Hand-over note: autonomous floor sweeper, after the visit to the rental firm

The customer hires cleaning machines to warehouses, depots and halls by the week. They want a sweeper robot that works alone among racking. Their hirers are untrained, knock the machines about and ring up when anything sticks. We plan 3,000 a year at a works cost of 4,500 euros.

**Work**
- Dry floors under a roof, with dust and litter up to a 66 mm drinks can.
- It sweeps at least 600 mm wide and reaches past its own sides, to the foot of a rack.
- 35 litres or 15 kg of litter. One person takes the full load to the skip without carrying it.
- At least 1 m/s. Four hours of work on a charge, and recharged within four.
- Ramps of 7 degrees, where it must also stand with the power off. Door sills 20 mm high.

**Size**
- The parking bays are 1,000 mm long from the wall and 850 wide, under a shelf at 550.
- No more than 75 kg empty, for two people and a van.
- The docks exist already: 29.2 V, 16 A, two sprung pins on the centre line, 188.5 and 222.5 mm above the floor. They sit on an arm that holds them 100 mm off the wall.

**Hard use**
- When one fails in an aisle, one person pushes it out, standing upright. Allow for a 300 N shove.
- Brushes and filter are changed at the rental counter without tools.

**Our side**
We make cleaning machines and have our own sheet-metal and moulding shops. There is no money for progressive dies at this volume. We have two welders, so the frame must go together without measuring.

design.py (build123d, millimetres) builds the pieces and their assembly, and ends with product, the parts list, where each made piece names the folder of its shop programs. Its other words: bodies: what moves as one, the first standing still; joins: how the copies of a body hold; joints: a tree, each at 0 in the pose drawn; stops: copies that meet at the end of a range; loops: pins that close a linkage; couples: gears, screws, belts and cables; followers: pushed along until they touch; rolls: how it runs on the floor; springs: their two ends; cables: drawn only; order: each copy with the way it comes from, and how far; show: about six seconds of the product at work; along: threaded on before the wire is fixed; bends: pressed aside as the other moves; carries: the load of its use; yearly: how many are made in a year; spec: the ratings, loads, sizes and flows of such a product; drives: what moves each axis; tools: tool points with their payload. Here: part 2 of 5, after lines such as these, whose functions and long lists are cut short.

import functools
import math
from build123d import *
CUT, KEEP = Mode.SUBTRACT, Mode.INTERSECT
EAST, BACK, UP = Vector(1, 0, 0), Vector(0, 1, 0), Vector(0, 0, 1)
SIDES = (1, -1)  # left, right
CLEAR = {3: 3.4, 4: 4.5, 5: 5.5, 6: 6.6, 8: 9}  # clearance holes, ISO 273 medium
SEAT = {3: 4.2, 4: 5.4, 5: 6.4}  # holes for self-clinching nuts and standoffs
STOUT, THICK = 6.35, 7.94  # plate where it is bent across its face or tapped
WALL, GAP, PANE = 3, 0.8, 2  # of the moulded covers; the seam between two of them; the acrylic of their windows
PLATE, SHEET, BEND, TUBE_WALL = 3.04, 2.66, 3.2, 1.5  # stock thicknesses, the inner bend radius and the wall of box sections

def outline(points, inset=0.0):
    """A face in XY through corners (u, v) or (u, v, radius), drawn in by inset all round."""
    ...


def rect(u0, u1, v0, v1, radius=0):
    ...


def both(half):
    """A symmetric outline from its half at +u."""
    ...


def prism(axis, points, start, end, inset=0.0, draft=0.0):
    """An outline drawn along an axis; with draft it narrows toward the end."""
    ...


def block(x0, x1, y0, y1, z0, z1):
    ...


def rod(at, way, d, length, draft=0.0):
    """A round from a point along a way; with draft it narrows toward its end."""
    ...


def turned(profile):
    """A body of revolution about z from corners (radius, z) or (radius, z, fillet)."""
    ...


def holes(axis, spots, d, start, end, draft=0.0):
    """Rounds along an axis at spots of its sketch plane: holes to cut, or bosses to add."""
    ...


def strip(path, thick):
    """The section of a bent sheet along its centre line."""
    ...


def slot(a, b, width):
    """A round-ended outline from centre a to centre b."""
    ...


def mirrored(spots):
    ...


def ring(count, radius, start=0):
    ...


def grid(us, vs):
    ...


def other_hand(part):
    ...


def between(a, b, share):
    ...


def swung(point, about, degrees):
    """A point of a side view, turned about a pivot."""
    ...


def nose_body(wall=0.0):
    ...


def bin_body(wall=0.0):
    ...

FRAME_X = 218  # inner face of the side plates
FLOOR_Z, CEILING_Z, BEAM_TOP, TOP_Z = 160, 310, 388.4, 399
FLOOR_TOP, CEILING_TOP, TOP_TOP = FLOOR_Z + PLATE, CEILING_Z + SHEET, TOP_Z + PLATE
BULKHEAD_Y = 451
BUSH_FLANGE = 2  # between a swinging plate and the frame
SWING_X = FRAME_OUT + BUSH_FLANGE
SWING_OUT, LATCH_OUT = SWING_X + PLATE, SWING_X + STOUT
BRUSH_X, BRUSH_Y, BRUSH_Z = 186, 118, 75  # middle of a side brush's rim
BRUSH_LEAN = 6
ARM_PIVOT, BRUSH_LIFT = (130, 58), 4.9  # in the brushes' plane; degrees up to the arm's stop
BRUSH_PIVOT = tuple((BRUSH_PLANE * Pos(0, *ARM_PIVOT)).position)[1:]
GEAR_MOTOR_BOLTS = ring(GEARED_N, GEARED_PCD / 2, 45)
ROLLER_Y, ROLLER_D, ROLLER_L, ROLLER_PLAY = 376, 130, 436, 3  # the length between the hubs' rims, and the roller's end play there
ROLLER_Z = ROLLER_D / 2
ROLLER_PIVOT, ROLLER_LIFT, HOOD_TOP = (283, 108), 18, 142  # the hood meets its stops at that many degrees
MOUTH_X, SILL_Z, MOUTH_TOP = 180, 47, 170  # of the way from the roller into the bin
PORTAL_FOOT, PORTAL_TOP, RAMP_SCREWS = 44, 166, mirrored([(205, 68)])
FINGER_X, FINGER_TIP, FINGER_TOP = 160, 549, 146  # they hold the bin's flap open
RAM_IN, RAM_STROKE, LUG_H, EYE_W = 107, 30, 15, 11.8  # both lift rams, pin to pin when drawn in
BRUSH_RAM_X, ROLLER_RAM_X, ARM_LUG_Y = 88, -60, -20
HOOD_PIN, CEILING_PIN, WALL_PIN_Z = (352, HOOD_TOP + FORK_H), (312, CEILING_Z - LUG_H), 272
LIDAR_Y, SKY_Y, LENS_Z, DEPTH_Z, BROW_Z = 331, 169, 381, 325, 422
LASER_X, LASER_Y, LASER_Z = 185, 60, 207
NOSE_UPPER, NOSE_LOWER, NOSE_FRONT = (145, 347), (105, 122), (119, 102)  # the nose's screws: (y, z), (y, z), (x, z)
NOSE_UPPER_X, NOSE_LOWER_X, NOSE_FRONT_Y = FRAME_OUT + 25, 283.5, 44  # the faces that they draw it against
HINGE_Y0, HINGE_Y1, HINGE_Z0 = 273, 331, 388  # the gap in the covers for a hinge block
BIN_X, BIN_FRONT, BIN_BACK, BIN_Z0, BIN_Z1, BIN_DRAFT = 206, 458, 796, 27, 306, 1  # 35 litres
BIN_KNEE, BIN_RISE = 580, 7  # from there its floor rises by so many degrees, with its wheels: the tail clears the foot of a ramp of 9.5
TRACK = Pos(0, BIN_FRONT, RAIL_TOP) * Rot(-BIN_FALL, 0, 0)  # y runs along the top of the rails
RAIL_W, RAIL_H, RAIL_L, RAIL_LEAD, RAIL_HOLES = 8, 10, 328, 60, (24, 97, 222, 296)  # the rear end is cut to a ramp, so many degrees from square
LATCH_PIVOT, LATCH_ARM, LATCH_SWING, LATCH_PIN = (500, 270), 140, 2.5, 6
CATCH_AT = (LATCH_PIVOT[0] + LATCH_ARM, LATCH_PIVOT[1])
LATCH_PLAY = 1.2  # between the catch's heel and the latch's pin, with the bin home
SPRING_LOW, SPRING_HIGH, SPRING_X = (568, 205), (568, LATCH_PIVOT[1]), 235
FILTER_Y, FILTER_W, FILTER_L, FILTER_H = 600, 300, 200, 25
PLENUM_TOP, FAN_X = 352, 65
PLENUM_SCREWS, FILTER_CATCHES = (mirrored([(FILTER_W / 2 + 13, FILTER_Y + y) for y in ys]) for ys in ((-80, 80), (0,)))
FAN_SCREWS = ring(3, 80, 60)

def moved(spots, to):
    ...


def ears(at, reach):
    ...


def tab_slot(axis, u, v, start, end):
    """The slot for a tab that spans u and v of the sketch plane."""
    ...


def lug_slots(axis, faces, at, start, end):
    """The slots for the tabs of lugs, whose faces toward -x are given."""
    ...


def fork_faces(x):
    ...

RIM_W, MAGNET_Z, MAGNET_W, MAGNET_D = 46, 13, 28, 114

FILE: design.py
def make_magnet_ring():
    with BuildPart() as rotor:
        add(turned(rect(52.5, MAGNET_D / 2, MAGNET_Z, MAGNET_Z + MAGNET_W)))
    return rotor.part


def make_wheel_seal():
    with BuildPart() as seal:
        add(turned([(12.5, 0), (18.6, 0), (18.6, 6.5), (17, 6.5), (17, 2), (14.2, 2), (14.2, 5), (12.5, 5)]))
    return seal.part


def make_encoder():
    with BuildPart() as board:
        add([rod((0, 0, 0), UP, 16, 1.2), block(-2.5, 2.5, -2.5, 2.5, 0, 2.2)])
    return board.part


# ---------------------------------------------------------------- side brushes, about z up from the disc's rim
ARM_Z, ARM_X = 45, FRAME_X - BUSH_FLANGE
ARM_TOP = ARM_Z + PLATE
HOUSING_R, DISC_R, TUFTS, TIP_R, TIP_Z = 76, 104, 64, 181.5, -50.4
HUB_D, HUB_H, HUB_FLOOR, HUB_THREAD, HUB_SCREW_Z, DRIVE_PINS = 24, 43, 24, 14, 35, ring(2, 8.5, 90)


def brush_axis(side):
    """A brush's place in the brushes' plane."""
    return Pos(side * BRUSH_X, 0, 0)


def make_brush_arm():
    # carries both gear motors and swings about its rear lugs, whose horns stop it under the floor plate
    x, middle, foot, (y, z) = ARM_X - PLATE / 2, ARM_Z + PLATE / 2, ARM_TOP + 6, ARM_PIVOT
    horn = [swung((y - reach, z + FLOOR_Z - BRUSH_PIVOT[1]), ARM_PIVOT, BRUSH_LIFT - BRUSH_LEAN) for reach in (148, 165)]
    lug = [(-38, foot), (80, foot), (y + 12, z - 13, 11), (y + 12, z + 12, 11), (5, 67, 10), (*horn[0], 2), (*horn[1], 2)]
    with BuildPart() as arm:
        add(prism("y", strip(both([(x, foot), (x, middle)]), PLATE), -38, 44))
        add([prism("x", lug, side * ARM_X, side * (ARM_X - PLATE)) for side in SIDES])
        for side in SIDES:
            add([brush_axis(side) * hole for hole in holes("z", [(0, 0)], 25.3, ARM_Z, ARM_TOP) + holes("z", GEAR_MOTOR_BOLTS, 4.3, ARM_Z, ARM_TOP)], mode=CUT)
        add(holes("x", [ARM_PIVOT], 10, -ARM_X, ARM_X) + lug_slots("z", fork_faces(BRUSH_RAM_X), ARM_LUG_Y, ARM_Z, ARM_TOP), mode=CUT)
    return arm.part


def make_brush_housing():
    """Its skirt dips into the disc and keeps string off the shaft."""
    with BuildPart() as housing:
        add(turned([(12.6, ARM_Z), (HOUSING_R - 1, ARM_Z, 4), (HOUSING_R, 3), (HOUSING_R - 2.5, 3), (HOUSING_R - 3.5, ARM_Z - 2.5, 1.5), (12.6, ARM_Z - 2.5)]))
        add([prism("z", slot((0, 0), at, 4.3), 40, ARM_Z) for at in GEAR_MOTOR_BOLTS], mode=CUT)  # open to the bore, where a web would crack
    return housing.part


def make_brush_hub():
    with BuildPart() as hub:
        add(turned([(3, 0), (HUB_D / 2 - 0.5, 0), (HUB_D / 2, 0.5), (HUB_D / 2, HUB_H - 0.5), (HUB_D / 2 - 0.5, HUB_H), (4, HUB_H), (4, HUB_FLOOR), (2.5, HUB_FLOOR), (2.5, HUB_THREAD), (3, HUB_THREAD)]))
        add(holes("x", [(0, HUB_SCREW_Z)], 4, 0, HUB_D) + holes("z", DRIVE_PINS, 3, 0, 9.5), mode=CUT)
    return hub.part


def make_brush_disc():
    with BuildPart() as disc:
        add(turned([(3.3, 0), (78, 0, 1), (78.3, 9, 2), (94, 9, 6), (DISC_R, 0), (DISC_R - 1, -2), (DISC_R - 3, -1.5), (93, 6, 3), (81.3, 6), (81, -3, 3), (3.3, -3)]))
        add(holes("z", DRIVE_PINS, 3.3, -3, 0), mode=CUT)
    return disc.part


def tuft(root, way, length, foot, tip):
    plane = Plane(root, z_dir=way)
    low, high = ([plane.from_local_coords((u, v, z)) for u, v in ring(8, radius, 22.5)] for radius, z in ((foot, 0), (tip, length)))
    sides = [[low[k - 1], low[k], high[k], high[k - 1]] for k in range(8)]
    return Solid(Shell([Face(Wire.make_polygon(corners)) for corners in (low[::-1], high, *sides)])).fix()


def make_bristle_ring():
    root, tip = Vector(87, 0, -1), Vector(TIP_R, 0, TIP_Z)
    with BuildPart() as bristles:
        add(turned([(81.4, 6), (91, 6), (91, -8), (81.4, -8)]))
        with PolarLocations(0, TUFTS):
            add(tuft(root, tip - root, (tip - root).length, 3.8, 7.6))
    return bristles.part


# both lift rams, as sold; z runs from the case's pin toward the rod's, the pins lie along x
def make_ram_case():
    with BuildPart() as case:
        add(turned([(0, 17), (13, 17, 2), (13, 92, 2), (6.1, 92), (6.1, 45), (0, 45)]))
        add(prism("x", [(-8, 18), (-8, -8, 8), (8, -8, 8), (8, 18)], -EYE_W / 2, EYE_W / 2))
        add(holes("x", [(0, 0)], 8.1, -10, 10), mode=CUT)
        add(block(12, 18, -4, 4, 30, 42))  # socket
    return case.part


def make_ram_rod():
    """Drawn in."""
    with BuildPart() as ram:
        add(rod((0, 0, 51), UP, 12, RAM_IN - 58))
        add(prism("x", [(-7, RAM_IN - 9), (-7, RAM_IN + 8, 7), (7, RAM_IN + 8, 7), (7, RAM_IN - 9)], -EYE_W / 2, EYE_W / 2))
        add(holes("x", [(0, RAM_IN)], 8.1, -10, 10), mode=CUT)
    return ram.part


# ---------------------------------------------------------------- roller module
PITCH, BIG_TEETH, SMALL_TEETH, BELT_TEETH, BELT_W, LAND = 3, 60, 20, 128, 9, 0.38  # HTD 3M
BIG_R, SMALL_R = (teeth * PITCH / (2 * math.pi) for teeth in (BIG_TEETH, SMALL_TEETH))
CENTRES = BELT_TEETH * PITCH / 3
for _ in range(30):  # the distance at which the belt is tight
    WRAP = math.asin((BIG_R - SMALL_R) / CENTRES)
    CENTRES = (BELT_TEETH * PITCH - BIG_R * (math.pi + 2 * WRAP) - SMALL_R * (math.pi - 2 * WRAP)) / (2 * math.cos(WRAP))
MOTOR_Z, BELT_X = ROLLER_Z + CENTRES, 244
MOTOR_BOLTS, CARTRIDGE_BOLTS = ring(4, 21, 20), ring(3, 32, 90)  # a key reaches the motor's screws past the belt
BELT_SLOTS = (-3, 1)  # the motor slides down to take the belt, and up to tension it
BELT_COVER_SCREWS = [(ROLLER_Y - 63, 82), (ROLLER_Y + 43, 97), (ROLLER_Y, MOTOR_Z + 36)]
END_EDGE, END_FOOT = 421, 33  # the end plate stops short of the tyre, so that it can be drawn off
KEEPERS, END_DOWELS, TAB_SCREWS = [(405.5, z) for z in (90, 46)], [(336, 137), (405, 138)], [(332, 116), (352, 116)]
CHEEK_FRONT, CHEEK_FOOT, SKIRT_SCREWS = 320, 22, [(328, 30), (343, 30)]  # below the foot there is only rubber, for steps of 20 and for the wear
STRIP_SPOTS, STRIP_W, RUBBER = grid((-150, 0, 150), (0,)), 14, 3
HOOD_FRONT, HOOD_KINK, HOOD_RISE, HOOD_TAIL = 306, 410, 50, 36  # its tail rises by so many degrees to the top of the portal
RAMP_RISE, RAMP_AT, APRON_LIP, APRON_TONGUE = 65, (453, 31), 29, 19  # the apron's screws lie at RAMP_AT; it reaches so far below and above them
FLAP_PLANE = Plane((0, HOOD_FRONT, 100), x_dir=EAST, z_dir=-BACK)  # each carries a rubber under a clamp strip
LIP_PLANE = Plane(Pos(0, HOOD_KINK, HOOD_TOP - SHEET / 2) * Rot(HOOD_RISE, 0, 0) * Pos(0, HOOD_TAIL - 10, SHEET / 2))
RAMP_PLANE = Plane(Pos(0, *RAMP_AT) * Rot(RAMP_RISE, 0, 0) * Rot(0, 180, 0))  # the back of the ramp
CORE_D, CORE_BORE, HUB_X, HUB_L, HUB_PIN_X = 56, 48, 176, 30, 186
CORE_WAIST, CORE_WAIST_X = 36, 160  # slim across the mouth: as the roller floats up, a 66 mm can passes the floor, the ramp and the sill
FLANGE_X, FLANGE_T, SHAFT_X = SWING_OUT, 5, (174, 252)
BEARING_X = FLANGE_X + FLANGE_T - 16  # two 6001 side by side
CARTRIDGE = [(17.5, BEARING_X - 3), (18, BEARING_X - 2.5), (18, FLANGE_X - PLATE - 2), (24.4, FLANGE_X - PLATE - 2), (24.9, FLANGE_X - PLATE - 1.5), (24.9, FLANGE_X),
             (37, FLANGE_X), (37, FLANGE_X + FLANGE_T - 0.5), (36.5, FLANGE_X + FLANGE_T)]
CARTRIDGE_BORE = [(14.5, FLANGE_X + FLANGE_T), (13.99, FLANGE_X + FLANGE_T - 0.5), (13.99, BEARING_X), (12, BEARING_X), (12, BEARING_X - 3)]
ROLLER_SHAFT = [(5.5, SHAFT_X[0]), (6, SHAFT_X[0] + 0.5), (6, HUB_X + HUB_L), (8, HUB_X + HUB_L), (8, BEARING_X), (6.005, BEARING_X), (6.005, SHAFT_X[1] - 0.5), (5.5, SHAFT_X[1])]
SHAFT_FLAT = (5.5, BELT_X - 12.5)  # for the pulley's set screw
IDLER_X = 200  # inner face of the idler's bearing
CHEEK_NUTS = moved(CARTRIDGE_BOLTS, (ROLLER_Y, ROLLER_Z)) + BELT_COVER_SCREWS + SKIRT_SCREWS
CHEEK_NOSE = [(CHEEK_FRONT, 62, 10), (296, 84, 20), (268, 94, 14), (268, 122, 14), (300, 128, 20), (312, 148, 8)]


HOOD_TABS = [(345, 360), (380, 395)]


def hood_slots(side):
    return [tab_slot("x", tab, (HOOD_TOP - SHEET, HOOD_TOP), side * SWING_X, side * SWING_OUT) for tab in HOOD_TABS]


def make_drive_cheek():
    with BuildPart() as cheek:
        add(prism("x", [(CHEEK_FRONT, CHEEK_FOOT, 5), *CHEEK_NOSE, (343, 150, 8), (343, MOTOR_Z + 28, 15), (ROLLER_Y, MOTOR_Z + 48, 15), (409, MOTOR_Z + 28, 15), (409, 180, 8),
                        (449, 186, 6), (449, 46, 10), (392, CHEEK_FOOT, 30)], SWING_X, SWING_OUT))
        for spots, d in (([ROLLER_PIVOT], 10), ([(ROLLER_Y, ROLLER_Z)], 50), (CHEEK_NUTS, SEAT[4])):
            add(holes("x", spots, d, SWING_X, SWING_OUT), mode=CUT)
        add(hood_slots(1), mode=CUT)
        for (y, z), d in zip(moved([(0, 0), *MOTOR_BOLTS], (ROLLER_Y, MOTOR_Z)), [25.3] + [CLEAR[4]] * 4):
            add(prism("x", slot(*[(y, z + rise) for rise in BELT_SLOTS], d), SWING_X, SWING_OUT), mode=CUT)
    return cheek.part


def make_open_cheek():
    """The roller comes out through its arch, whose two teeth carry the toggles' keepers."""
    teeth = [corner for y, z in KEEPERS[::-1] for corner in ((419, z - 6.5, 4), (y - 6.5, z - 6.5, 6), (y - 6.5, z + 6.5, 6), (419, z + 6.5, 4))]
    with BuildPart() as cheek:
        add(prism("x", [(309, 66, 2), *CHEEK_NOSE[1:], (400, 148, 20), (430, 186, 8), (449, 186, 6), (449, 46, 8), *teeth, (419, 131, 25), (335, 131, 20), (311, 105, 20)], -SWING_X, -SWING_OUT))
        for spots, d in (([ROLLER_PIVOT], 10), (KEEPERS, 5), (END_DOWELS, 4)):
            add(holes("x", spots, d, -SWING_X, -SWING_OUT), mode=CUT)
        add(hood_slots(-1), mode=CUT)
    return cheek.part


def strip_holes(plane, d):
    return [plane * hole for hole in holes("z", STRIP_SPOTS, d, -4, 4)]


def make_roller_hood():
    front, top = HOOD_FRONT + SHEET / 2, HOOD_TOP - SHEET / 2
    tail = swung((HOOD_KINK + HOOD_TAIL, top), (HOOD_KINK, top), HOOD_RISE)
    with BuildPart() as hood:
        add(prism("x", strip([(front, 90), (front, top - 20), (front + 20, top), (HOOD_KINK, top), tail], SHEET), -SWING_X, SWING_X))
        add([block(-SWING_X - SHEET, SWING_X + SHEET, *tab, HOOD_TOP - SHEET, HOOD_TOP) for tab in HOOD_TABS])
        add(strip_holes(FLAP_PLANE, SEAT[4]) + strip_holes(LIP_PLANE, SEAT[4]) + lug_slots("z", fork_faces(ROLLER_RAM_X), HOOD_PIN[0], top - 2, HOOD_TOP), mode=CUT)
    return hood.part


def flat_strip(half, v0, v1, thick, d, waist=None):
    """A strip across the roller with the clamp screws' holes; waist: (half width, reach) of a narrower tongue."""
    edge = [(half, v0), (half, v1)] + ([(waist[0], v1), (waist[0], waist[1], 4)] if waist else [])
    with BuildPart() as flat:
        add(prism("z", both(edge), 0, thick))
        add(holes("z", STRIP_SPOTS, d, 0, thick), mode=CUT)
    return flat.part


RAMP_EAR = BULKHEAD_Y + SHEET + PLATE  # the back of its two ears


def make_ramp_bar():
    """The ramp's steel face. It is screwed behind the portal's feet, so that the apron keeps its height as the roller wears; the bin's front edge backs its middle."""
    y, half = RAMP_EAR - PLATE / 2, FRAME_X - 1
    low, high = (tuple(RAMP_PLANE.from_local_coords((0, v, -PLATE / 2)))[1:] for v in (-STRIP_W / 2, STRIP_W / 2))
    knee = between(low, high, (y - low[0]) / (high[0] - low[0]))
    with BuildPart() as bar:
        add(prism("x", strip([low, knee, (y, RAMP_SCREWS[0][1] + 8)], PLATE), -half, half))
        add(RAMP_PLANE * block(-MOUTH_X - 14, MOUTH_X + 14, STRIP_W / 2, 60, -30, 10), mode=CUT)
        add(strip_holes(RAMP_PLANE, 4) + holes("y", RAMP_SCREWS, CLEAR[4], BULKHEAD_Y, RAMP_EAR), mode=CUT)
    return bar.part


def make_clamp_strip():
    return flat_strip(178, -STRIP_W / 2, STRIP_W / 2, SHEET, CLEAR[4])


def make_hood_flap():
    return flat_strip(182, -28, 8, RUBBER, CLEAR[4])


def make_hood_lip():
    return flat_strip(FRAME_X - 1, -8, 40, RUBBER, CLEAR[4])


def make_ramp_apron():
    """Its tongue seals against the bin's sill. The free lip is 2 shorter than its root is high: folded back by a threshold, it swings forward again clear of the floor."""
    return flat_strip(215, -APRON_LIP, STRIP_W / 2, RUBBER, CLEAR[4], (MOUTH_X - 1, APRON_TONGUE))


def make_side_skirt():
    with BuildPart() as skirt:
        add(prism("x", [(CHEEK_FRONT + 1, 9, 4), (347, 9, 6), (357, 15, 4), (357, 23, 3), (345, 36, 4), (CHEEK_FRONT + 1, 36, 3)], 0, RUBBER))
        add(holes("x", SKIRT_SCREWS, CLEAR[4], 0, RUBBER), mode=CUT)
    return skirt.part


# the roller's round pieces lie about z, at their distance from the centre plane
def make_roller_brush():
    """A slim tube, flared to a collar with two drive lugs at each end, and six rows of tufts in a shallow V."""
    def core(collar, waist, flare):
        end = (ROLLER_L - ROLLER_PLAY) / 2
        half = [(collar / 2, end), (collar / 2, flare + 12), (waist / 2, flare)]
        return turned([(0, end), *half, *[(r, -z) for r, z in half[::-1]], (0, -end)])

    roots = {z: (CORE_D if abs(z) > HUB_X else CORE_WAIST) / 2 - 2 for z in range(-210, 211, 14)}
    with BuildPart() as roller:
        add(core(CORE_D, CORE_WAIST, CORE_WAIST_X))
        add([tuft((r * u, r * v, z), (u, v, 0), ROLLER_D / 2 - r - 0.4, 3.1, 6.4) for z, r in roots.items() for u, v in ring(6, 1, 15 + abs(z) / 7)])
        add(core(CORE_BORE, CORE_WAIST - 6, CORE_WAIST_X + 2), mode=CUT)
        add([block(u * 20.5, u * 25, -2.8, 2.8, side * HUB_X, side * (HUB_X + HUB_L - 6)) for u in SIDES for side in SIDES])
    return roller.part


def hub_shell(z0, z1):
    """The outside of either hub: a ribbed plug with two slots for the roller's lugs, and a rim that meets the tube's end."""
    end, r = ROLLER_L / 2, CORE_BORE / 2
    with BuildPart() as hub:
        add(turned([(0, z0), (r - 1.5, z0), (r - 0.5, z0 + 1.5), (r - 0.15, end), (r + 4, end), (r + 4, end + 2.5), (r - 2.8, end + 2.5), (r - 3.3, z0 + 3), (0, z0 + 3)]))
        add([prism("z", rect(u * 17.5, u * 22, -5.6, 5.6), z0, z1, draft=0.5) for u in SIDES])
        add([prism("z", rect(u * 20, u * 26, -3.3, 3.3), z0, z1 - 3, draft=0.5) for u in SIDES], mode=CUT)
    return hub.part


def make_drive_hub(drilled=True):
    with BuildPart() as hub:
        add(hub_shell(HUB_X, HUB_X + HUB_L))
        add(rod((0, 0, HUB_X), UP, 19.4, HUB_L, 0.5))
        add(rod((0, 0, HUB_X + HUB_L), -UP, 11.7, HUB_L, 0.6), mode=CUT)
        if drilled:
            add([rod((0, 0, HUB_X), UP, 12.03, HUB_L), *holes("y", [(0, HUB_PIN_X)], 4, -30, 30)], mode=CUT)
    return hub.part


IDLER_BORE = [(14.4, IDLER_X + 8), (13.96, IDLER_X + 7.5), (13.96, IDLER_X), (12.8, IDLER_X)]


def make_idler_hub(bored=True):
    with BuildPart() as hub:
        add(hub_shell(HUB_X, HUB_X + HUB_L))
        add(rod((0, 0, HUB_X), UP, 32.6, IDLER_X + 8 - HUB_X, 0.5))
        add([rod((0, 0, IDLER_X + 8), -UP, 27.4, 7.7, 1), rod((0, 0, IDLER_X + 1), -UP, 25.6, IDLER_X - HUB_X - 2, 0.5), rod((0, 0, HUB_X), UP, 12, 3)], mode=CUT)
        if bored:
            add(turned([*IDLER_BORE, (0, IDLER_X), (0, IDLER_X + 8)]), mode=CUT)
    return hub.part


def make_cartridge():
    with BuildPart() as housing:
        add(turned(CARTRIDGE + CARTRIDGE_BORE))
        add(holes("z", CARTRIDGE_BOLTS, CLEAR[4], FLANGE_X, FLANGE_X + FLANGE_T), mode=CUT)
    return housing.part


def make_roller_shaft():
    with BuildPart() as shaft:
        add(turned([(0, SHAFT_X[0]), *ROLLER_SHAFT, (0, SHAFT_X[1])]))
        add([*holes("y", [(0, HUB_PIN_X)], 4, -10, 10), block(SHAFT_FLAT[0], 8, -8, 8, SHAFT_FLAT[1], SHAFT_X[1])], mode=CUT)
    return shaft.part


def belt_point(run, lift=0.0):
    """The point that lies so far along the belt and so far outside its pitch line; the roller is at the origin, the motor up y."""
    straight = CENTRES * math.cos(WRAP)
    small = SMALL_R * (math.pi - 2 * WRAP)
    if run < straight:
        centre, radius, angle, along = 0, BIG_R, WRAP, run
    elif run < straight + small:
        centre, radius, angle, along = CENTRES, SMALL_R, WRAP + (run - straight) / SMALL_R, 0
    elif run < 2 * straight + small:
        centre, radius, angle, along = CENTRES, SMALL_R, math.pi - WRAP, run - straight - small
    else:
        centre, radius, angle, along = 0, BIG_R, math.pi - WRAP + (run - 2 * straight - small) / BIG_R, 0
    return (radius + lift) * math.cos(angle) - along * math.sin(angle), centre + (radius + lift) * math.sin(angle) + along * math.cos(angle)


def make_belt():
    tooth = ((-0.85, -LAND), (-0.45, -LAND - 1), (0.45, -LAND - 1), (0.85, -LAND))
    with BuildPart() as belt:
        with BuildSketch(Plane.XY.offset(BELT_X - BELT_W / 2)):
            add(egg(BIG_R + 0.9, SMALL_R + 0.9))
            add(outline([belt_point((k + 0.5) * PITCH + u, lift + 0.02) for k in range(BELT_TEETH) for u, lift in tooth]), mode=CUT)
        extrude(amount=BELT_W)
    return belt.part


def egg(low, high):
    """The face round a circle at the roller and another at the motor."""
    a = math.asin((low - high) / CENTRES)
    (u0, v0), (u1, v1) = (low * math.cos(a), low * math.sin(a)), (high * math.cos(a), CENTRES + high * math.sin(a))
    return Face(Wire([Edge.make_line((u0, v0), (u1, v1)), Edge.make_three_point_arc((u1, v1), (0, CENTRES + high), (-u1, v1)),
                      Edge.make_line((-u1, v1), (-u0, v0)), Edge.make_three_point_arc((-u0, v0), (0, -low), (u0, v0))]))


def pulley(teeth, bore, hub, foot, tooth, centre):
    """As sold: flanged, with a tapped hub toward the cheek. Its grooves line up with that tooth of the belt."""
    r, (u, v), half = teeth * PITCH / (2 * math.pi) - LAND, belt_point((tooth + 0.5) * PITCH), BELT_W / 2 + 0.7
    with BuildPart() as wheel:
        add(rod((0, 0, BELT_X - half), UP, 2 * r, 2 * half))
        add(holes("z", ring(teeth, r - 0.25, math.degrees(math.atan2(v - centre, u))), 2.15, BELT_X - half, BELT_X + half), mode=CUT)
        add([rod((0, 0, BELT_X + side * half), UP * side, 2 * r + 4, 1) for side in SIDES] + [rod((0, 0, foot), UP, hub, BELT_X - half - foot)])
        add([rod((0, 0, foot), UP, bore, 40), *holes("x", [(0, BELT_X - 9.6)], 4, 0, 20)], mode=CUT)
    return wheel.part


def make_roller_pulley():
    return pulley(BIG_TEETH, 12.02, 22, FLANGE_X + FLANGE_T, BELT_TEETH - 20, 0)


def make_motor_pulley():
    return pulley(SMALL_TEETH, 8, 20, FLANGE_X + 4.5, round(CENTRES / PITCH) + 2, CENTRES)


def make_roller_motor():
    """57 mm brushless motor with its driver in the rear cap, as sold."""
    with BuildPart() as motor:
        add(turned([(0, SWING_X - 105), (28.5, SWING_X - 105, 3), (28.5, SWING_X), (12.5, SWING_X), (12.5, SWING_X + 2), (4.05, SWING_X + 2), (4.05, SWING_X - 60), (0, SWING_X - 60)]))
        add(holes("z", MOTOR_BOLTS, 4, SWING_X, SWING_X - 8), mode=CUT)
        add(block(-9, 9, -5, 5, SWING_X - 113, SWING_X - 105))  # socket
    return motor.part


def make_roller_motor_shaft():
    with BuildPart() as shaft:
        add(rod((0, 0, SWING_X - 59.9), UP, 8, 86))
        add(block(3.5, 5, -5, 5, SWING_X + 6, SWING_X + 30), mode=CUT)
    return shaft.part


BELT_COVER = [(321, 38, 5), (403, 38, 8), (411, 56, 20), (411, 150, 30), (ROLLER_Y + 25, MOTOR_Z + 28, 20), (ROLLER_Y - 25, MOTOR_Z + 28, 20), (321, 140, 30)]
BELT_COVER_X = 300
BELT_COVER_SIDE = [(SWING_OUT - 5, 0), (BELT_COVER_X, 0), (BELT_COVER_X, 130, 4), (258, 146, 4), (258, 240), (SWING_OUT - 5, 240)]
BELT_COVER_PLAN = [(SWING_OUT - 5, 280), (287, 321), (BELT_COVER_X + 4, 329), (BELT_COVER_X + 4, 392), (287, 411), (SWING_OUT - 5, 480)]
BELT_COVER_STEP = [(336, 141), (430, 76), (430, 200), (336, 200)]  # its upper rear corner passes under the door's sill as the roller is lifted


def belt_cover_body(wall=0.0):
    with BuildPart() as body:
        add(prism("x", BELT_COVER, SWING_OUT, BELT_COVER_X + 5, wall, 1))
        add(prism("y", BELT_COVER_SIDE, 300, 450, wall) & prism("z", BELT_COVER_PLAN, 0, 240, wall), mode=KEEP)
        add(prism("x", BELT_COVER_STEP, BELT_COVER_X + 5, 276 - wall, -wall, 1), mode=CUT)
        add(rod((SWING_OUT, ROLLER_Y, ROLLER_Z), EAST, 83 - 2 * wall, 28 - wall, 13))  # round the cartridge and the pulley
    return body.part


def make_belt_cover():
    with BuildPart() as cover:
        add(belt_cover_body())
        add([prism("x", slot(at, between(at, (ROLLER_Y, 120), 0.3), 12), SWING_OUT, SWING_OUT + 2.5) for at in BELT_COVER_SCREWS])
        add(rod((SWING_OUT, ROLLER_Y, ROLLER_Z), EAST, 83.4, 2.5, 1))  # the drum's foot
        add([belt_cover_body(2.5), *holes("x", BELT_COVER_SCREWS, CLEAR[4], SWING_OUT, SWING_OUT + 3)], mode=CUT)
    return cover.part


END_FACE = -SWING_OUT - WALL  # outer face of the end plate
END_BOX, END_BOX_X = rect(CHEEK_FRONT, 367, 40, 106, 6), -252
KEEPER_D, KEEPER_L, KEEPER_HEAD = 7, 10, 11  # DIN 923 M5 x 10
TOGGLE_X, TOGGLE_Y, TOGGLE_W, TOGGLE_SEAT = -250, 398.5, 9, 6.4  # its pivot; its front face and its width; the floor of its counterbore
TOGGLE_RISE = 5  # of the pivot over its keeper
TOGGLE_PIVOTS, HOOK_TIP = [(TOGGLE_X, z + TOGGLE_RISE) for _, z in KEEPERS], KEEPER_D / 2 - TOGGLE_RISE
TOGGLE_SHELF, TOGGLE_HEEL = 11.5, (14, -5.5)  # the shelf below the pivot, on which the thumb piece lands with its heel
LUG_BACK = TOGGLE_Y - 0.8  # a washer lies between the lug and the toggle
TOGGLE_OPEN = round(math.degrees(math.asin(TOGGLE_SHELF / math.hypot(*TOGGLE_HEEL)) + math.atan2(*TOGGLE_HEEL[::-1])), 1)

def toggle_lug(z):
    """A web for the toggle's pivot, on a shelf. Their sizes hold at the pivot."""
    grow, low = (END_FACE - TOGGLE_X) * math.tan(math.radians(0.6)), z - TOGGLE_SHELF
    return [prism("x", rect(LUG_BACK - WALL + 0.05, LUG_BACK - 0.05, low - 1, z + 6), END_FACE, TOGGLE_X - 6.5, -grow, 0.6),
            prism("x", rect(LUG_BACK - 9, LUG_BACK + 6, low - 2.5, low + 0.1), END_FACE, TOGGLE_X - 11.5, -grow, 0.6)]


def make_end_plate(drilled=True):
    edge = [(CHEEK_FRONT, CHEEK_FOOT, 5), (357, CHEEK_FOOT, 4), (368, END_FOOT - 1, 4), (END_EDGE, END_FOOT - 1, 4), (END_EDGE, 147, 6), (315, 147, 8), (304, 120, 10), (304, 80, 10), (CHEEK_FRONT, 63, 10)]
    with BuildPart() as plate:
        add(prism("x", edge, -SWING_OUT, END_FACE))
        add([prism("x", END_BOX, END_FACE, END_BOX_X, draft=2), *[part for _, z in TOGGLE_PIVOTS for part in toggle_lug(z)]])
        add([prism("x", rect(326, 361, z - 1.5, z + 1.5), END_BOX_X, END_BOX_X - 1) for z in range(48, 100, 6)])  # grip ribs
        add(prism("x", END_BOX, -SWING_OUT, END_BOX_X + 2.5, 2.4, 2), mode=CUT)
        add(holes("x", [(ROLLER_Y, ROLLER_Z)], 17, -SWING_OUT, -IDLER_X - 8, 1) + holes("x", [(ROLLER_Y, ROLLER_Z)], 11.95, -IDLER_X - 8, -IDLER_X - 0.2))  # spigot for the idler
        add(holes("x", [(ROLLER_Y, ROLLER_Z)], 11, END_FACE, -IDLER_X - 11, 1) + holes("x", [(ROLLER_Y, ROLLER_Z)], 2.8, -IDLER_X, -IDLER_X - 11), mode=CUT)
        for spots, d in ((END_DOWELS, 4.4), (TAB_SCREWS + SKIRT_SCREWS, CLEAR[4]), (KEEPERS, KEEPER_HEAD + 1)):
            add(holes("x", spots, d, -SWING_OUT, END_FACE), mode=CUT)
        if drilled:
            add(holes("y", TOGGLE_PIVOTS, 4.2, LUG_BACK - WALL - 1, LUG_BACK + 1), mode=CUT)
    return plate.part


TAB_Y, TAB_X = 342, -244  # the pull tab's middle and its face
TAB_HOLLOW = moved(both([(0, 132.5, 41), (20.3, 122.7, 1), (20.3, 141.3, 2.5)]), (TAB_Y, 0))


def make_pull_tab():
    """The green tab by which the end plate is drawn off: a slotted face over an arch, under which the fingers pull."""
    edge, arch = (moved(both(half), (TAB_Y, 0)) for half in ([(29, 107, 2), (23, 122), (23, 144, 5)], [(25, 109.7, 1), (20.5, 120), (0, 130, 45)]))
    with BuildPart() as tab:
        add(prism("x", edge, END_FACE, TAB_X, draft=1))
        add([prism("x", edge, TAB_X, TAB_X + 2, 2.5, 5), prism("x", arch, TAB_X, END_FACE - 2.5, 0.2, 1), prism("x", TAB_HOLLOW, END_FACE, TAB_X + 4.5, draft=1)], mode=CUT)
        add(prism("x", rect(TAB_Y - 1.1, TAB_Y + 1.1, 108.5, 126), END_FACE, TAB_X + 2, draft=0.7))
        add([prism("x", slot(*ears((TAB_Y, 135), 10), 6), TAB_X, TAB_X + 5), *holes("x", TAB_SCREWS, CLEAR[4], END_FACE, END_FACE - 3)], mode=CUT)
    return tab.part


# about z from its front face, with x outward: the hook, the back, the thumb piece, the heel and the throat
TOGGLE = [(-18.9, HOOK_TIP), (-18.5, 10, 10), (-8, 17.8, 7), (7, 13, 12), (18.5, 4, 4), (18.5, -2.5, 2), TOGGLE_HEEL, (14, 1.6, 2), (8, 4.4, 1.5), (4, 0),
          (-4.8, 0), (-4.8, 14, 2), (-14.1, 7.8, 6), (-14.2, HOOK_TIP)]


def toggle_pocket():
    edge = [(-2.6, 3), (-2.6, 13.8, 1), (6, 11, 10), (11.8, 6.4, 0.8), (6, 6.4, 1), (3, 3)]
    return prism("z", edge, 0, TOGGLE_W - 2.5, draft=1) - rod((0, 0, 0), UP, 11.6, TOGGLE_W, -1)


def make_toggle():
    """Its hook drops behind a keeper's head, in line with the pivot, so that no pull opens it; a press on the thumb piece lifts it."""
    with BuildPart() as toggle:
        add([prism("z", TOGGLE, 0, TOGGLE_W, draft=0.6), rod((0, 0, 0), UP, 12, TOGGLE_W, 0.6)])
        add([toggle_pocket(), rod((0, 0, 0), UP, 4.2, TOGGLE_W), rod((0, 0, TOGGLE_W), -UP, 8.2, TOGGLE_W - TOGGLE_SEAT, 1)], mode=CUT)
    return toggle.part


# ---------------------------------------------------------------- bin, latch, filter and fan
MOUTH = rect(-MOUTH_X, MOUTH_X, SILL_Z, MOUTH_TOP, 1)
BIN_SLOPE = math.tan(math.radians(BIN_DRAFT))
FLAP_HINGE, FLAP_X, FLAP_H, FLAP_T, FLAP_PIN_DEPTH = (473, 42), 196.5, 136, 2.5, 10.5  # the flap turns under the sill
FLAP_FACE = FLAP_HINGE[0] - BIN_FRONT - WALL - (BIN_Z1 - FLAP_HINGE[1]) * BIN_SLOPE  # ahead of its hinge, so that it shuts flat on the tub's wall
FINGER_REACH = Vector(FINGER_TIP, FINGER_TOP - SHEET) - Vector(FLAP_HINGE)
FLAP_OPEN = round(math.degrees(math.atan2(FINGER_REACH.X, FINGER_REACH.Y) + math.asin(FLAP_FACE / FINGER_REACH.length)), 1)  # from the plumb line
FLAP_SHUT = FLAP_OPEN + BIN_DRAFT
FLAP_NOTCH, MANDREL_D = (185, 16), 7.2  # room for a spring at each end
COIL_D, COIL_WIRE, COIL_L, COIL_LEG, COILS = 8.8, 1.2, 9, 20, 4  # whole turns
COIL_SEAT = 34  # top of the ribs on the tub's floor that carry the springs' outer legs
BIN_WHEELS, BIN_WHEEL_D, BIN_WHEEL_W, STUB_HOLE = [(606, 60), (745, 77)], 75, 24, 6.1
FLANK_POSTS, POST_L, FLANK_FOOT = [(655, 105), (735, 128), (738, 250), (650, 232)], 70, [(840, 59), (650, 42), (515, 42)]
BRACE_SCREWS, BIN_WASHER = [(668, 269), (758, 269), (650, 165), (756, 165), (655, 60), (698, 66)], 1  # wide washers spread their load on the tub
NUT_ROOM, HEAD_ROOM = 17, 10  # holes in the tub: the nuts of the wheels and the screws of the posts bear on steel alone
CATCH_SCREWS = [(CATCH_AT[0] - 11, 259), (CATCH_AT[0] - 31, 256)]
STIFFENER_L, STIFFENER_H, STIFFENER_T, STIFFENER_Z, STIFFENER_BOLTS = 380, 20, 6, (-215, -45), (60, 180)  # the inner bolts also hold the trolley handle
BAR_X, BAR_Y, BAR_ENDS, BAR_STAGE, BAR_FOOT_T, BUTTON_TRAVEL = 96, 31, (-240, -22), 185, 2.5, 3
BAR_SECTIONS = [rect(-w / 2, w / 2, 3 - w / 2, w / 2 - 3, 4) for w in (28, 25.5, 23, 20.5)]
BAR_GRIP, BAR_BUTTON, GASKET, MOUTH_GASKET = rect(-119, 119, -16.5, 16.5, 12), rect(-17, 17, -2, 11, 4), 6, 12
BIN_WALLS = [Pos(side * BIN_X, 0, BIN_Z1) * Rot(0, side * BIN_DRAFT, 0) * Pos(0, 0, -BIN_Z1) for side in SIDES]  # x counts from a sloping side of the tub
BIN_SIDE = BIN_WALLS[0]
BIN_REAR = Pos(0, BIN_BACK, BIN_Z1) * Rot(-BIN_DRAFT, 0, 0)  # y counts from its rear wall, z from its rim
ARCH, ARCH_D, ARCH_X = (512, 82), 194, 276
BIN_SEAM = [(515, 150), (520, 219, 30), (840, 322)]
BIN_GRIP = [(634, 178, 4), (721, 181, 6), (719, 222, 6), (636, 197, 4)]
LEVER_POSTS = [(602, 304), (633, 316)]


def bin_wall(z):
    """Where the tub's side lies at a height."""
    return BIN_X - (BIN_Z1 - z) * BIN_SLOPE


TUB_SIDE_HOLES = ((BRACE_SCREWS, CLEAR[4]), ([FLAP_HINGE], CLEAR[4]), (FLANK_POSTS, HEAD_ROOM), (BIN_WHEELS, NUT_ROOM))
TUB_REAR_HOLES = mirrored(grid(STIFFENER_BOLTS, STIFFENER_Z))


def post_foot(z):
    """Where a flank's post stands on its brace."""
    return bin_wall(z) + SHEET + 0.08


def tub_body(wall=0.0):
    front, back, top = BIN_FRONT - 10, BIN_BACK + 10, BIN_Z1 + 10
    heel = BIN_Z0 + (back - BIN_KNEE) * math.tan(math.radians(BIN_RISE))
    with BuildPart() as body:
        add(prism("z", rect(-BIN_X, BIN_X, BIN_FRONT, BIN_BACK, 12), BIN_Z1, BIN_Z0 - 1, wall, BIN_DRAFT))
        add(prism("x", [(front, top), (front, BIN_Z0), (BIN_KNEE, BIN_Z0, 200), (back, heel), (back, top)], -FRAME_X, FRAME_X, wall), mode=KEEP)
        sole = [edge for face in body.faces() if face.normal_at().Z < -0.9 for edge in face.edges()]
        fillet([edge for edge in sole if sole.count(edge) == 1], 6 - wall)
    return body.part


def make_bin_tub(drilled=True):
    with BuildPart() as tub:
        add(tub_body())
        add(prism("z", rect(-FRAME_X + 1.5, FRAME_X - 1.5, BULKHEAD_Y + SHEET, BIN_BACK + 5, 12), BIN_Z1 - WALL, BIN_Z1))
        for side in SIDES:  # runners under the rim
            runner = [(side * (FRAME_X - x), BIN_Z1 - drop) for x, drop in ((1.5, WALL), (1.9, 24), (4.1, 24), (4.5, WALL))]
            add(prism("y", runner, BIN_FRONT + 8, BIN_BACK - 8) & TRACK * prism("x", [(8, 3), (16, 0), (340, 0), (340, 30), (8, 30)], -FRAME_X, FRAME_X))
        add([tub_body(WALL), prism("y", MOUTH, BIN_FRONT - 5, BIN_FRONT + 12)], mode=CUT)
        add([prism("z", rect(side * 190, side * 199, FLAP_HINGE[0] + 18, FLAP_HINGE[0] + 20), BIN_Z0 + WALL - 1, COIL_SEAT, draft=1) for side in SIDES])  # ribs under the flap's springs
        if drilled:
            add([base * hole for side, base in zip(SIDES, BIN_WALLS) for spots, d in TUB_SIDE_HOLES for hole in holes("x", spots, d, -5 * side, side)], mode=CUT)
            add([BIN_SIDE * hole for hole in holes("x", CATCH_SCREWS, CLEAR[4], -5, 1)], mode=CUT)
            add([BIN_REAR * hole for hole in holes("y", TUB_REAR_HOLES, CLEAR[5], -5, 1)], mode=CUT)
    return tub.part


def make_bin_brace():
    """Screwed on a side of the tub from its floor to its rim: it takes the moments of the wheels and of the flank's posts"""
    with BuildPart() as brace:
        add(prism("x", [(590, 46, 8), (770, 62, 8), (770, 280, 8), (656, 280, 8), (636, 240, 20), (636, 115, 30), (590, 80, 10)], 0, SHEET))
        add(prism("x", rect(672, 716, 125, 245, 12), 0, SHEET), mode=CUT)
        for spots, d in ((BIN_WHEELS, STUB_HOLE), (FLANK_POSTS, CLEAR[4]), (BRACE_SCREWS, 4)):
            add(holes("x", spots, d, 0, SHEET), mode=CUT)
    return brace.part


def make_bin_stiffener():
    """Across the back of the tub: it leads the pull of the trolley handle out to the corners"""
    with BuildPart() as bar:
        add(block(-STIFFENER_L / 2, STIFFENER_L / 2, 0, STIFFENER_T, -STIFFENER_H / 2, STIFFENER_H / 2))
        add(holes("y", mirrored(grid(STIFFENER_BOLTS, (0,))), CLEAR[5], 0, STIFFENER_T), mode=CUT)
    return bar.part


def mandrel(side, d=MANDREL_D, length=FLAP_X - FLAP_NOTCH[0], draft=0.6):
    return rod(EAST * side * FLAP_NOTCH[0], EAST * side, d, length, draft)


def make_bin_flap():
    """Upright on its hinge. Open, it carries the ramp on into the bin, and the litter heaps up behind it.
    As the bin is drawn out its springs raise it away from the heap, and what lies against it only presses it shut."""
    back, (x, z) = FLAP_T - FLAP_FACE, FLAP_NOTCH
    rib = [(back - 1, 0), (back, 0), (back, -4.2), (4.2, -4.2, 4), (4.2, 60, 40), (back + 1, FLAP_H - 6), (back - 1, FLAP_H - 6)]
    with BuildPart() as flap:
        add(prism("y", both([(x, 0), (x, z), (FLAP_X - 3.2, z), (FLAP_X - 3.2, FLAP_H, 4)]), -FLAP_FACE, back))
        for middle, thick in [*mirrored([(x - 1.5, 3), (FINGER_X - 40, 1.8)]), (0, 1.8)]:
            add(prism("x", rib, middle - 2, middle + 2) & prism("y", rect(middle - thick / 2, middle + thick / 2, -6, FLAP_H), back, 5, draft=0.6))
        for side in SIDES:
            add([mandrel(side), *holes("x", [(0, 0)], 5.5, side * (x - 1), side * x)])
            add(holes("x", [(0, 0)], 4, side * FLAP_X, side * (FLAP_X - FLAP_PIN_DEPTH)), mode=CUT)
    return flap.part


def coil_leg(x, through):
    """Root and tip of a straight leg at x that leaves the coil and passes through (y, z, the way round)."""
    point, side = Vector(through[:2]), through[2]
    root = point.normalized().rotate(Axis.Z, side * math.degrees(math.acos(COIL_D / 2 / point.length))) * (COIL_D / 2)
    return [Vector(x, p.X, p.Y) for p in (root, root + (point - root).normalized() * COIL_LEG)]


COIL_LEGS = [coil_leg((COIL_WIRE - COIL_L) / 2, (COIL_LEG - 0.9, COIL_SEAT + COIL_WIRE / 2 - FLAP_HINGE[1], -1)),
             coil_leg((COIL_L - COIL_WIRE) / 2, (*swung((FLAP_T - FLAP_FACE + COIL_WIRE / 2, FLAP_NOTCH[1]), (0, 0), -FLAP_OPEN), 1))]


@functools.cache
def make_right_flap_spring():
    """As it sits on the open flap: the outer leg on its rib in the tub, the inner one behind the flap."""
    (start, first_tip), (end, last_tip) = COIL_LEGS
    lie = Plane((start.X, 0, 0), x_dir=(0, start.Y, start.Z), z_dir=EAST)
    turns = COILS + -math.atan2(*tuple(lie.to_local_coords(end))[1::-1]) % math.tau / math.tau
    with BuildPart() as spring:
        with BuildLine() as wire:
            coil = lie * Edge.make_helix((end.X - start.X) / turns, end.X - start.X, COIL_D / 2, lefthand=True)
            add([Edge.make_line(first_tip, coil @ 0), coil, Edge.make_line(coil @ 1, last_tip)])
        with BuildSketch(Plane(first_tip, z_dir=start - first_tip)):
            Circle(COIL_WIRE / 2)
        sweep(path=wire.wire(), transition=Transition.TRANSFORMED)
    return spring.part


def make_left_flap_spring():
    return other_hand(make_right_flap_spring())


def make_bin_wheel():
    r, w = BIN_WHEEL_D / 2, BIN_WHEEL_W
    with BuildPart() as wheel:
        add(turned([(4.1, 0), (8, 0), (8, 10), (r - 7, 10), (r - 7, 2), (r, 2, 4), (r, w - 2, 4), (r - 7, w - 2), (r - 7, 14), (8, 14), (8, w), (4.1, w)]))
    return wheel.part


@functools.cache
def flank_face():
    with BuildPart() as face:
        add(bin_body())
        add([prism("x", BIN_GRIP, 305, 262, draft=2), *holes("x", [ARCH], ARCH_D + 1, 305, ARCH_X, 2)], mode=CUT)
    return face.part


@functools.cache
def make_left_flank():
    with BuildPart() as room:
        add(bin_body(WALL))
        add([prism("x", BIN_GRIP, 305, 259.5, -2.5, 2), *holes("x", [ARCH], ARCH_D + 6, 305, ARCH_X, 2)], mode=CUT)
        for y, z in FLANK_POSTS:
            at = (post_foot(z) + POST_L, y, z)
            add(rod(at, EAST, 10, 30, -0.5).cut(rod(at, EAST, 5, 9), rod(at, EAST, 4.4, 30, 0.5)), mode=CUT)
    with BuildPart() as flank:
        add(flank_face())
        add(prism("x", [*BIN_SEAM, *FLANK_FOOT], 120, 320, GAP / 2), mode=KEEP)
        add(room.part, mode=CUT)
    return flank.part


def make_right_flank():
    return other_hand(make_left_flank())


def make_bin_rail():
    with BuildPart() as rail:
        add(prism("x", [(0, 0), (0, -RAIL_H), (RAIL_L, -RAIL_H), (RAIL_L - RAIL_H * math.tan(math.radians(RAIL_LEAD)), 0)], -RAIL_W / 2, RAIL_W / 2))
        add(holes("x", [(run, -RAIL_H / 2) for run in RAIL_HOLES], 2.3, -RAIL_W, RAIL_W), mode=CUT)
    return rail.part


def make_bin_catch():
    """Its ramp lifts the latch's pin as the bin goes in, and its square heel then lies in front of the pin."""
    heel, tip = CATCH_AT[0] - LATCH_PIN / 2 - LATCH_PLAY, CATCH_AT[1] + 1.5
    with BuildPart() as catch:
        add(prism("x", [(heel, tip, 1), (heel, 249, 2), (heel - 42, 249, 2), (heel - 42, 262, 2), (heel - 6, tip, 3)], 0, THICK))
        add(holes("x", CATCH_SCREWS, 4, 0, THICK), mode=CUT)
    return catch.part


def make_latch_arm():
    with BuildPart() as arm:
        add(prism("x", [(486, 257, 12), (652, 257, 8), (652, 335, 10), (592, 318, 10), (582, 283, 10), (486, 283, 12)], SWING_X, LATCH_OUT))
        for spots, d in (([LATCH_PIVOT], 10), ([CATCH_AT, *LEVER_POSTS], LATCH_PIN), ([SPRING_HIGH], 4)):
            add(holes("x", spots, d, SWING_X, LATCH_OUT), mode=CUT)
    return arm.part


RELEASE_GRIP = [(587, 308, 6), (644, 331, 6), (648, 312, 6), (590, 291.5, 6)]  # the fingers go in under it, and lift it
RELEASE_FACE, RELEASE_X = [(584, 318, 9), (648, 344, 13), (653, 313, 7), (590, 289.5, 7)], 276  # its face laps over the top of the pocket


def make_release_grip(drilled=True):
    with BuildPart() as grip:
        add(prism("x", RELEASE_FACE, RELEASE_X, RELEASE_X + WALL, draft=3))
        fillet(grip.faces().sort_by(Axis.X)[-1].edges(), 1.5)
        add(prism("x", RELEASE_GRIP, RELEASE_X, 258, draft=1))
        add(prism("x", RELEASE_GRIP, 258, RELEASE_X, 2.1, 1), mode=CUT)
        add(holes("x", LEVER_POSTS, 10, 258, RELEASE_X, -1))
        add([prism("x", slot((y, z), (y + 3, z - 8.5), 7), 258, RELEASE_X, draft=-1) & prism("x", RELEASE_GRIP, 258, RELEASE_X, 1) for y, z in LEVER_POSTS])  # a web to the lower wall
        add(holes("x", LEVER_POSTS, 5.5, 258, RELEASE_X, 1), mode=CUT)
        if drilled:
            add(holes("x", LEVER_POSTS, LATCH_PIN, 258, 269.5), mode=CUT)
    return grip.part


def make_latch_spring():
    """About z from the eye on the frame to the eye on the latch."""
    length = SPRING_HIGH[1] - SPRING_LOW[1]
    with BuildPart() as spring:
        add(turned(rect(3, 4, 6, length - 6)))
        for z, toward in ((-1, 1), (length + 1, -1)):
            add(Solid.make_torus(3.51, 0.5, Plane((0, 0, z + 2 * toward), z_dir=EAST)))
            add(rod((0, 3.5, z + 2 * toward), UP * toward, 0.8, 6))
    return spring.part


# the bin's trolley handle, as sold for cases: four sections, about the middle between its tubes; stops, lock pins and push rods lie inside
def bar_section(stage, top, bore=True):
    foot = BAR_ENDS[0] + 4
    tube = prism("z", BAR_SECTIONS[stage], foot, top)
    return tube - prism("z", BAR_SECTIONS[stage], foot, top, 1.2) if bore else tube


def make_bar_tube():
    """The two outer tubes in their head and foot brackets."""
    face, (foot, top) = STIFFENER_T - BAR_Y, BAR_ENDS
    with BuildPart() as frame:
        for z0, z1 in ((foot, STIFFENER_Z[0] + STIFFENER_H / 2), (STIFFENER_Z[1] - STIFFENER_H / 2, top)):
            add(block(-BAR_X, BAR_X, face, face + BAR_FOOT_T, z0, z1))
            add([prism("z", rect(side * BAR_X - 17, side * BAR_X + 17, face, 14, 5), z0, z1) for side in SIDES])
        add(prism("z", BAR_GRIP, top - 8, top, 0.5))
        for side in SIDES:
            add(Pos(side * BAR_X, 0, 0) * bar_section(0, top, False))
            add(Pos(side * BAR_X, 0, 0) * prism("z", BAR_SECTIONS[0], foot + 4, top, 1.2), mode=CUT)
        add(holes("y", mirrored(grid(STIFFENER_BOLTS[:1], STIFFENER_Z)), CLEAR[5], face, face + BAR_FOOT_T), mode=CUT)
    return frame.part


def make_bar_stage(stage):
    with BuildPart() as tube:
        add(bar_section(stage, BAR_ENDS[1]))
    return tube.part


def make_bar_grip():
    with BuildPart() as grip:
        add(prism("z", BAR_GRIP, BAR_ENDS[1], 6, draft=1.5))
        fillet(grip.faces().sort_by(Axis.Z)[-1].edges(), 10)
        add([Pos(side * BAR_X, 0, 0) * bar_section(3, BAR_ENDS[1]) for side in SIDES])
        add(prism("y", both([(76, BAR_ENDS[1] - 1), (70, -12, 8)]), -20, 20), mode=CUT)  # the fingers go under it
        add([prism("z", BAR_BUTTON, 6.5, 2.5, -6.5, 45), prism("z", BAR_BUTTON, 6, -4 - BUTTON_TRAVEL, -0.2)], mode=CUT)
    return grip.part


def make_bar_button():
    with BuildPart() as button:
        add(prism("z", BAR_BUTTON, -4, 6))
        fillet(button.faces().sort_by(Axis.Z)[-1].edges(), 2.5)
    return button.part


def make_bin_gasket():
    rim = rect(-BIN_X - 5, BIN_X + 5, BIN_FRONT - 4, BIN_BACK + 4, 20)
    with BuildPart() as gasket:
        add(prism("z", rim, CEILING_Z - GASKET, CEILING_Z))
        add(prism("z", rim, CEILING_Z - GASKET, CEILING_Z, 10), mode=CUT)
    return gasket.part


def make_mouth_gasket():
    back = BULKHEAD_Y + SHEET
    with BuildPart() as gasket:
        add(prism("y", rect(-MOUTH_X - 13, MOUTH_X + 13, PORTAL_FOOT, MOUTH_TOP + 13, 3), back, back + MOUTH_GASKET))
        add(prism("y", rect(-MOUTH_X - 1, MOUTH_X + 1, 0, MOUTH_TOP + 1, 2), back, back + MOUTH_GASKET), mode=CUT)
    return gasket.part


# filter, plenum and fan lie about the filter's middle
FILTER = rect(-FILTER_W / 2, FILTER_W / 2, -FILTER_L / 2, FILTER_L / 2, 6)
FILTER_TOP, FILTER_SEAL = CEILING_Z + FILTER_H, 4
PLENUM_STEP = CEILING_TOP + FILTER_H  # the foam between it and the filter is squeezed by a third


def make_filter():
    pitch = 10
    folds = [(x, CEILING_Z + 2 + (FILTER_H - 6) * (k % 2)) for k, x in enumerate(range(-145, 146, pitch // 2))]
    with BuildPart() as panel:
        add(prism("z", FILTER, CEILING_Z, FILTER_TOP))
        add(prism("z", FILTER, CEILING_Z, FILTER_TOP, 8), mode=CUT)
        add(prism("y", folds + [(x, z + 2.5) for x, z in folds[::-1]], 6 - FILTER_L / 2, FILTER_L / 2 - 6))
    return panel.part


def make_filter_seal():
    with BuildPart() as seal:
        add(prism("z", FILTER, PLENUM_STEP - FILTER_SEAL, PLENUM_STEP))
        add(prism("z", rect(6 - FILTER_W / 2, FILTER_W / 2 - 6, 6 - FILTER_L / 2, FILTER_L / 2 - 6, 3), PLENUM_STEP - FILTER_SEAL, PLENUM_STEP), mode=CUT)
    return seal.part


def make_filter_catch(drilled=True):
    """A turn button under the ceiling plate, flat enough for the bin to pass; its nose points to -x."""
    with BuildPart() as catch:
        add(prism("z", slot((-19, 0), (5, 0), 16), 0, SHEET))
        if drilled:
            add(turned([(0, 0), (4.5, 0), (CLEAR[4] / 2, 4.5 - CLEAR[4] / 2), (CLEAR[4] / 2, SHEET), (0, SHEET)]), mode=CUT)
    return catch.part


def plenum_body(wall=0.0):
    with BuildPart() as body:
        add(prism("z", FILTER, CEILING_TOP, PLENUM_STEP + 2.5 - wall, wall - 3.6, 1))
        add(prism("z", FILTER, PLENUM_STEP - 1, PLENUM_TOP - wall, wall + 3, 3))
    return body.part


def make_plenum():
    bosses = moved(FAN_SCREWS, (FAN_X, 0))
    bars = [block(x - 1.5, x + 1.5, -50, 50, PLENUM_STEP, PLENUM_TOP) for x in range(FAN_X - 35, FAN_X + 36, 10)] + [block(FAN_X - 50, FAN_X + 50, -2, 2, PLENUM_STEP, PLENUM_TOP)]
    inlet = rod((FAN_X, 0, PLENUM_STEP), UP, 92, PLENUM_TOP - PLENUM_STEP).cut(*bars)  # the bars keep fingers off the impeller while the filter is out
    with BuildPart() as plenum:
        add([plenum_body(), prism("z", rect(-FILTER_W / 2 - 21, FILTER_W / 2 + 21, -FILTER_L / 2 - 9, FILTER_L / 2 + 9, 10), CEILING_TOP, CEILING_TOP + 2.5)])
        add(plenum_body(2.5), mode=CUT)
        add(holes("z", bosses, 7.5, PLENUM_TOP - 1, PLENUM_TOP - 11.5, 1))
        add(inlet, mode=CUT)
        add(holes("z", bosses, 2.85, PLENUM_TOP, PLENUM_TOP - 9.5, 0.6), mode=CUT)
        add(holes("z", moved(PLENUM_SCREWS + FILTER_CATCHES, (0, -FILTER_Y)), CLEAR[4], CEILING_TOP, PLENUM_STEP), mode=CUT)
    return plenum.part


# the blower, as sold, about its shaft from the face that lies on the plenum
def make_fan_case():
    with BuildPart() as case:
        add([rod((0, 0, 0), UP, 144, 38), block(-72, -14, -85, 0, 0, 38)])
        add([prism("z", slot(at, between(at, (0, 0), 0.15), 13), 0, 2.5) for at in FAN_SCREWS])
        add([rod((0, 0, 2), UP, 140, 34), block(-70, -16, -86, 0, 2, 36), rod((0, 0, 0), UP, 92, 2), *holes("z", FAN_SCREWS, 3.8, 0, 3)], mode=CUT)
        add([rod((0, 0, 14), UP, 38, 22), block(-76, -66, 18, 32, 18, 28)])  # stator and bearings; socket
        add([block(x - 1, x + 1, -85, -80, 2, 36) for x in (-59.5, -48.5, -37.5, -26.5)])  # finger guard across the outlet
    return case.part


def make_fan_wheel():
    with BuildPart() as wheel:
        add(turned([(0, 11.5), (22, 11.5, 4), (22, 33), (62, 33), (62, 35), (19.1, 35), (19.1, 13.9), (0, 13.9)]))
        add(turned(rect(46, 62, 3.5, 5)))
        with PolarLocations(0, 9):
            add(prism("z", [(36, 0), (50, 12, 40), (53, 30), (51.6, 30.2), (48.6, 12.6, 38), (35.2, 1.1)], 4, 34))
    return wheel.part


# ---------------------------------------------------------------- nose
NOSE_SEAM = [(126, 100), (130, 195), (167, HINGE_Z0, 26), (HINGE_Y0, HINGE_Z0)]
LIGHT_BAR = both([(139, 242, 4), (148, 261, 1)])
DOCK_PAD, DOCK_Y = both([(58, 168, 8), (87, 241, 5)]), 9
CONTACT_L, CONTACT_H, CONTACT_T, CONTACT_Z, CONTACT_STUDS = 74, 11, 3, (222.5, 188.5), (-22, 22)  # 10 behind the bumper's face, which trips at 3
TERMINAL_Y = DOCK_Y + WALL + 4  # clamped between two nuts, so that no plastic bears its pressure
LAMP_BOARD_Y, LAMP_Z = 26, 252
LAMP_SCREWS = mirrored([(160, LAMP_Z), (55, LAMP_Z - 19)])
LASER_POCKET, LASER_LEAN = rect(-18, 18, LASER_Z - 21, LASER_Z + 16.5, 3), 18  # it runs on below the window, where the beam leaves for the floor
BEZEL, BEZEL_RIM = Pos(0, 36.5, 349.5) * Rot(74.5, 0, 0), slot((0, -38.5), (0, 36.5), 41)  # the cameras' bezel; z leaves the nose's face
LENS_SEAT, LENS_PANE_D = BEZEL * Pos(0, 34.3, -6), 18
DEPTH_PANE, DEPTH_SEAT_Y = rect(-9.5, 9.5, DEPTH_Z - 20, DEPTH_Z + 20, 2), 37.5
LIGHT_BAR_ROOM, LIGHT_BAR_LEDGE = 0.5, 1.6  # round the bar; the depth of the ledge that it is bonded on
BAND_SIDE, BUMPER_SWITCH = [(-20, 90), (60, 105), (116, 132, 14), (116, 174, 14), (-20, 174)], [(-20, 124), (18, 124), (104, 145), (104, 155), (18, 134), (-20, 134)]


def laser_plane(side):
    """The floor of a laser's recess."""
    return Plane(Pos(side * LASER_X, 26, LASER_Z + 1) * Rot(90 + LASER_LEAN, 0, 0))


def laser_recess(side, wall=0.0, draft=2):
    return (Pos(side * LASER_X, 0, 0) * prism("y", LASER_POCKET, 0, 60, -wall - 1.5, draft)).split(laser_plane(side).offset(-wall))


def camera_wells(wall=0.0):
    """The funnel down to the round pane, and the upright well down to the depth camera's."""
    r = LENS_PANE_D / 2 + 0.1 + 0.7 * wall
    funnel = turned([(0, -wall), (r, -wall), (r + 0.7 + 0.3 * wall, PANE), (14 + wall, 7), (0, 7)])
    return [LENS_SEAT * funnel, prism("y", DEPTH_PANE, DEPTH_SEAT_Y + wall, 15, -0.2 - wall, -4)]


@functools.cache
def nose_face():
    with BuildPart() as face:
        add(nose_body())
        add([prism("y", DOCK_PAD, 16, DOCK_Y, draft=24), BEZEL * prism("z", BEZEL_RIM, -1, 2.5, -0.8, 40)])
        add([BEZEL * prism("z", BEZEL_RIM, 3, 1, 4.1, 35), *camera_wells()], mode=CUT)
        add([laser_recess(side) for side in SIDES] + holes("y", mirrored([NOSE_FRONT]), 10.4, 0, NOSE_FRONT_Y - WALL, 1), mode=CUT)
        add(prism("y", LIGHT_BAR, 0, 24, -LIGHT_BAR_ROOM) - nose_body(LIGHT_BAR_LEDGE), mode=CUT)
    return face.part


NOSE_SEATS = ((NOSE_UPPER, NOSE_UPPER_X), (NOSE_LOWER, NOSE_LOWER_X))


def side_counterbores(side):
    """For the screws in the nose's cheek."""
    return [hole for at, seat in NOSE_SEATS for hole in holes("x", [at], 9, side * (seat + WALL), side * 330)]
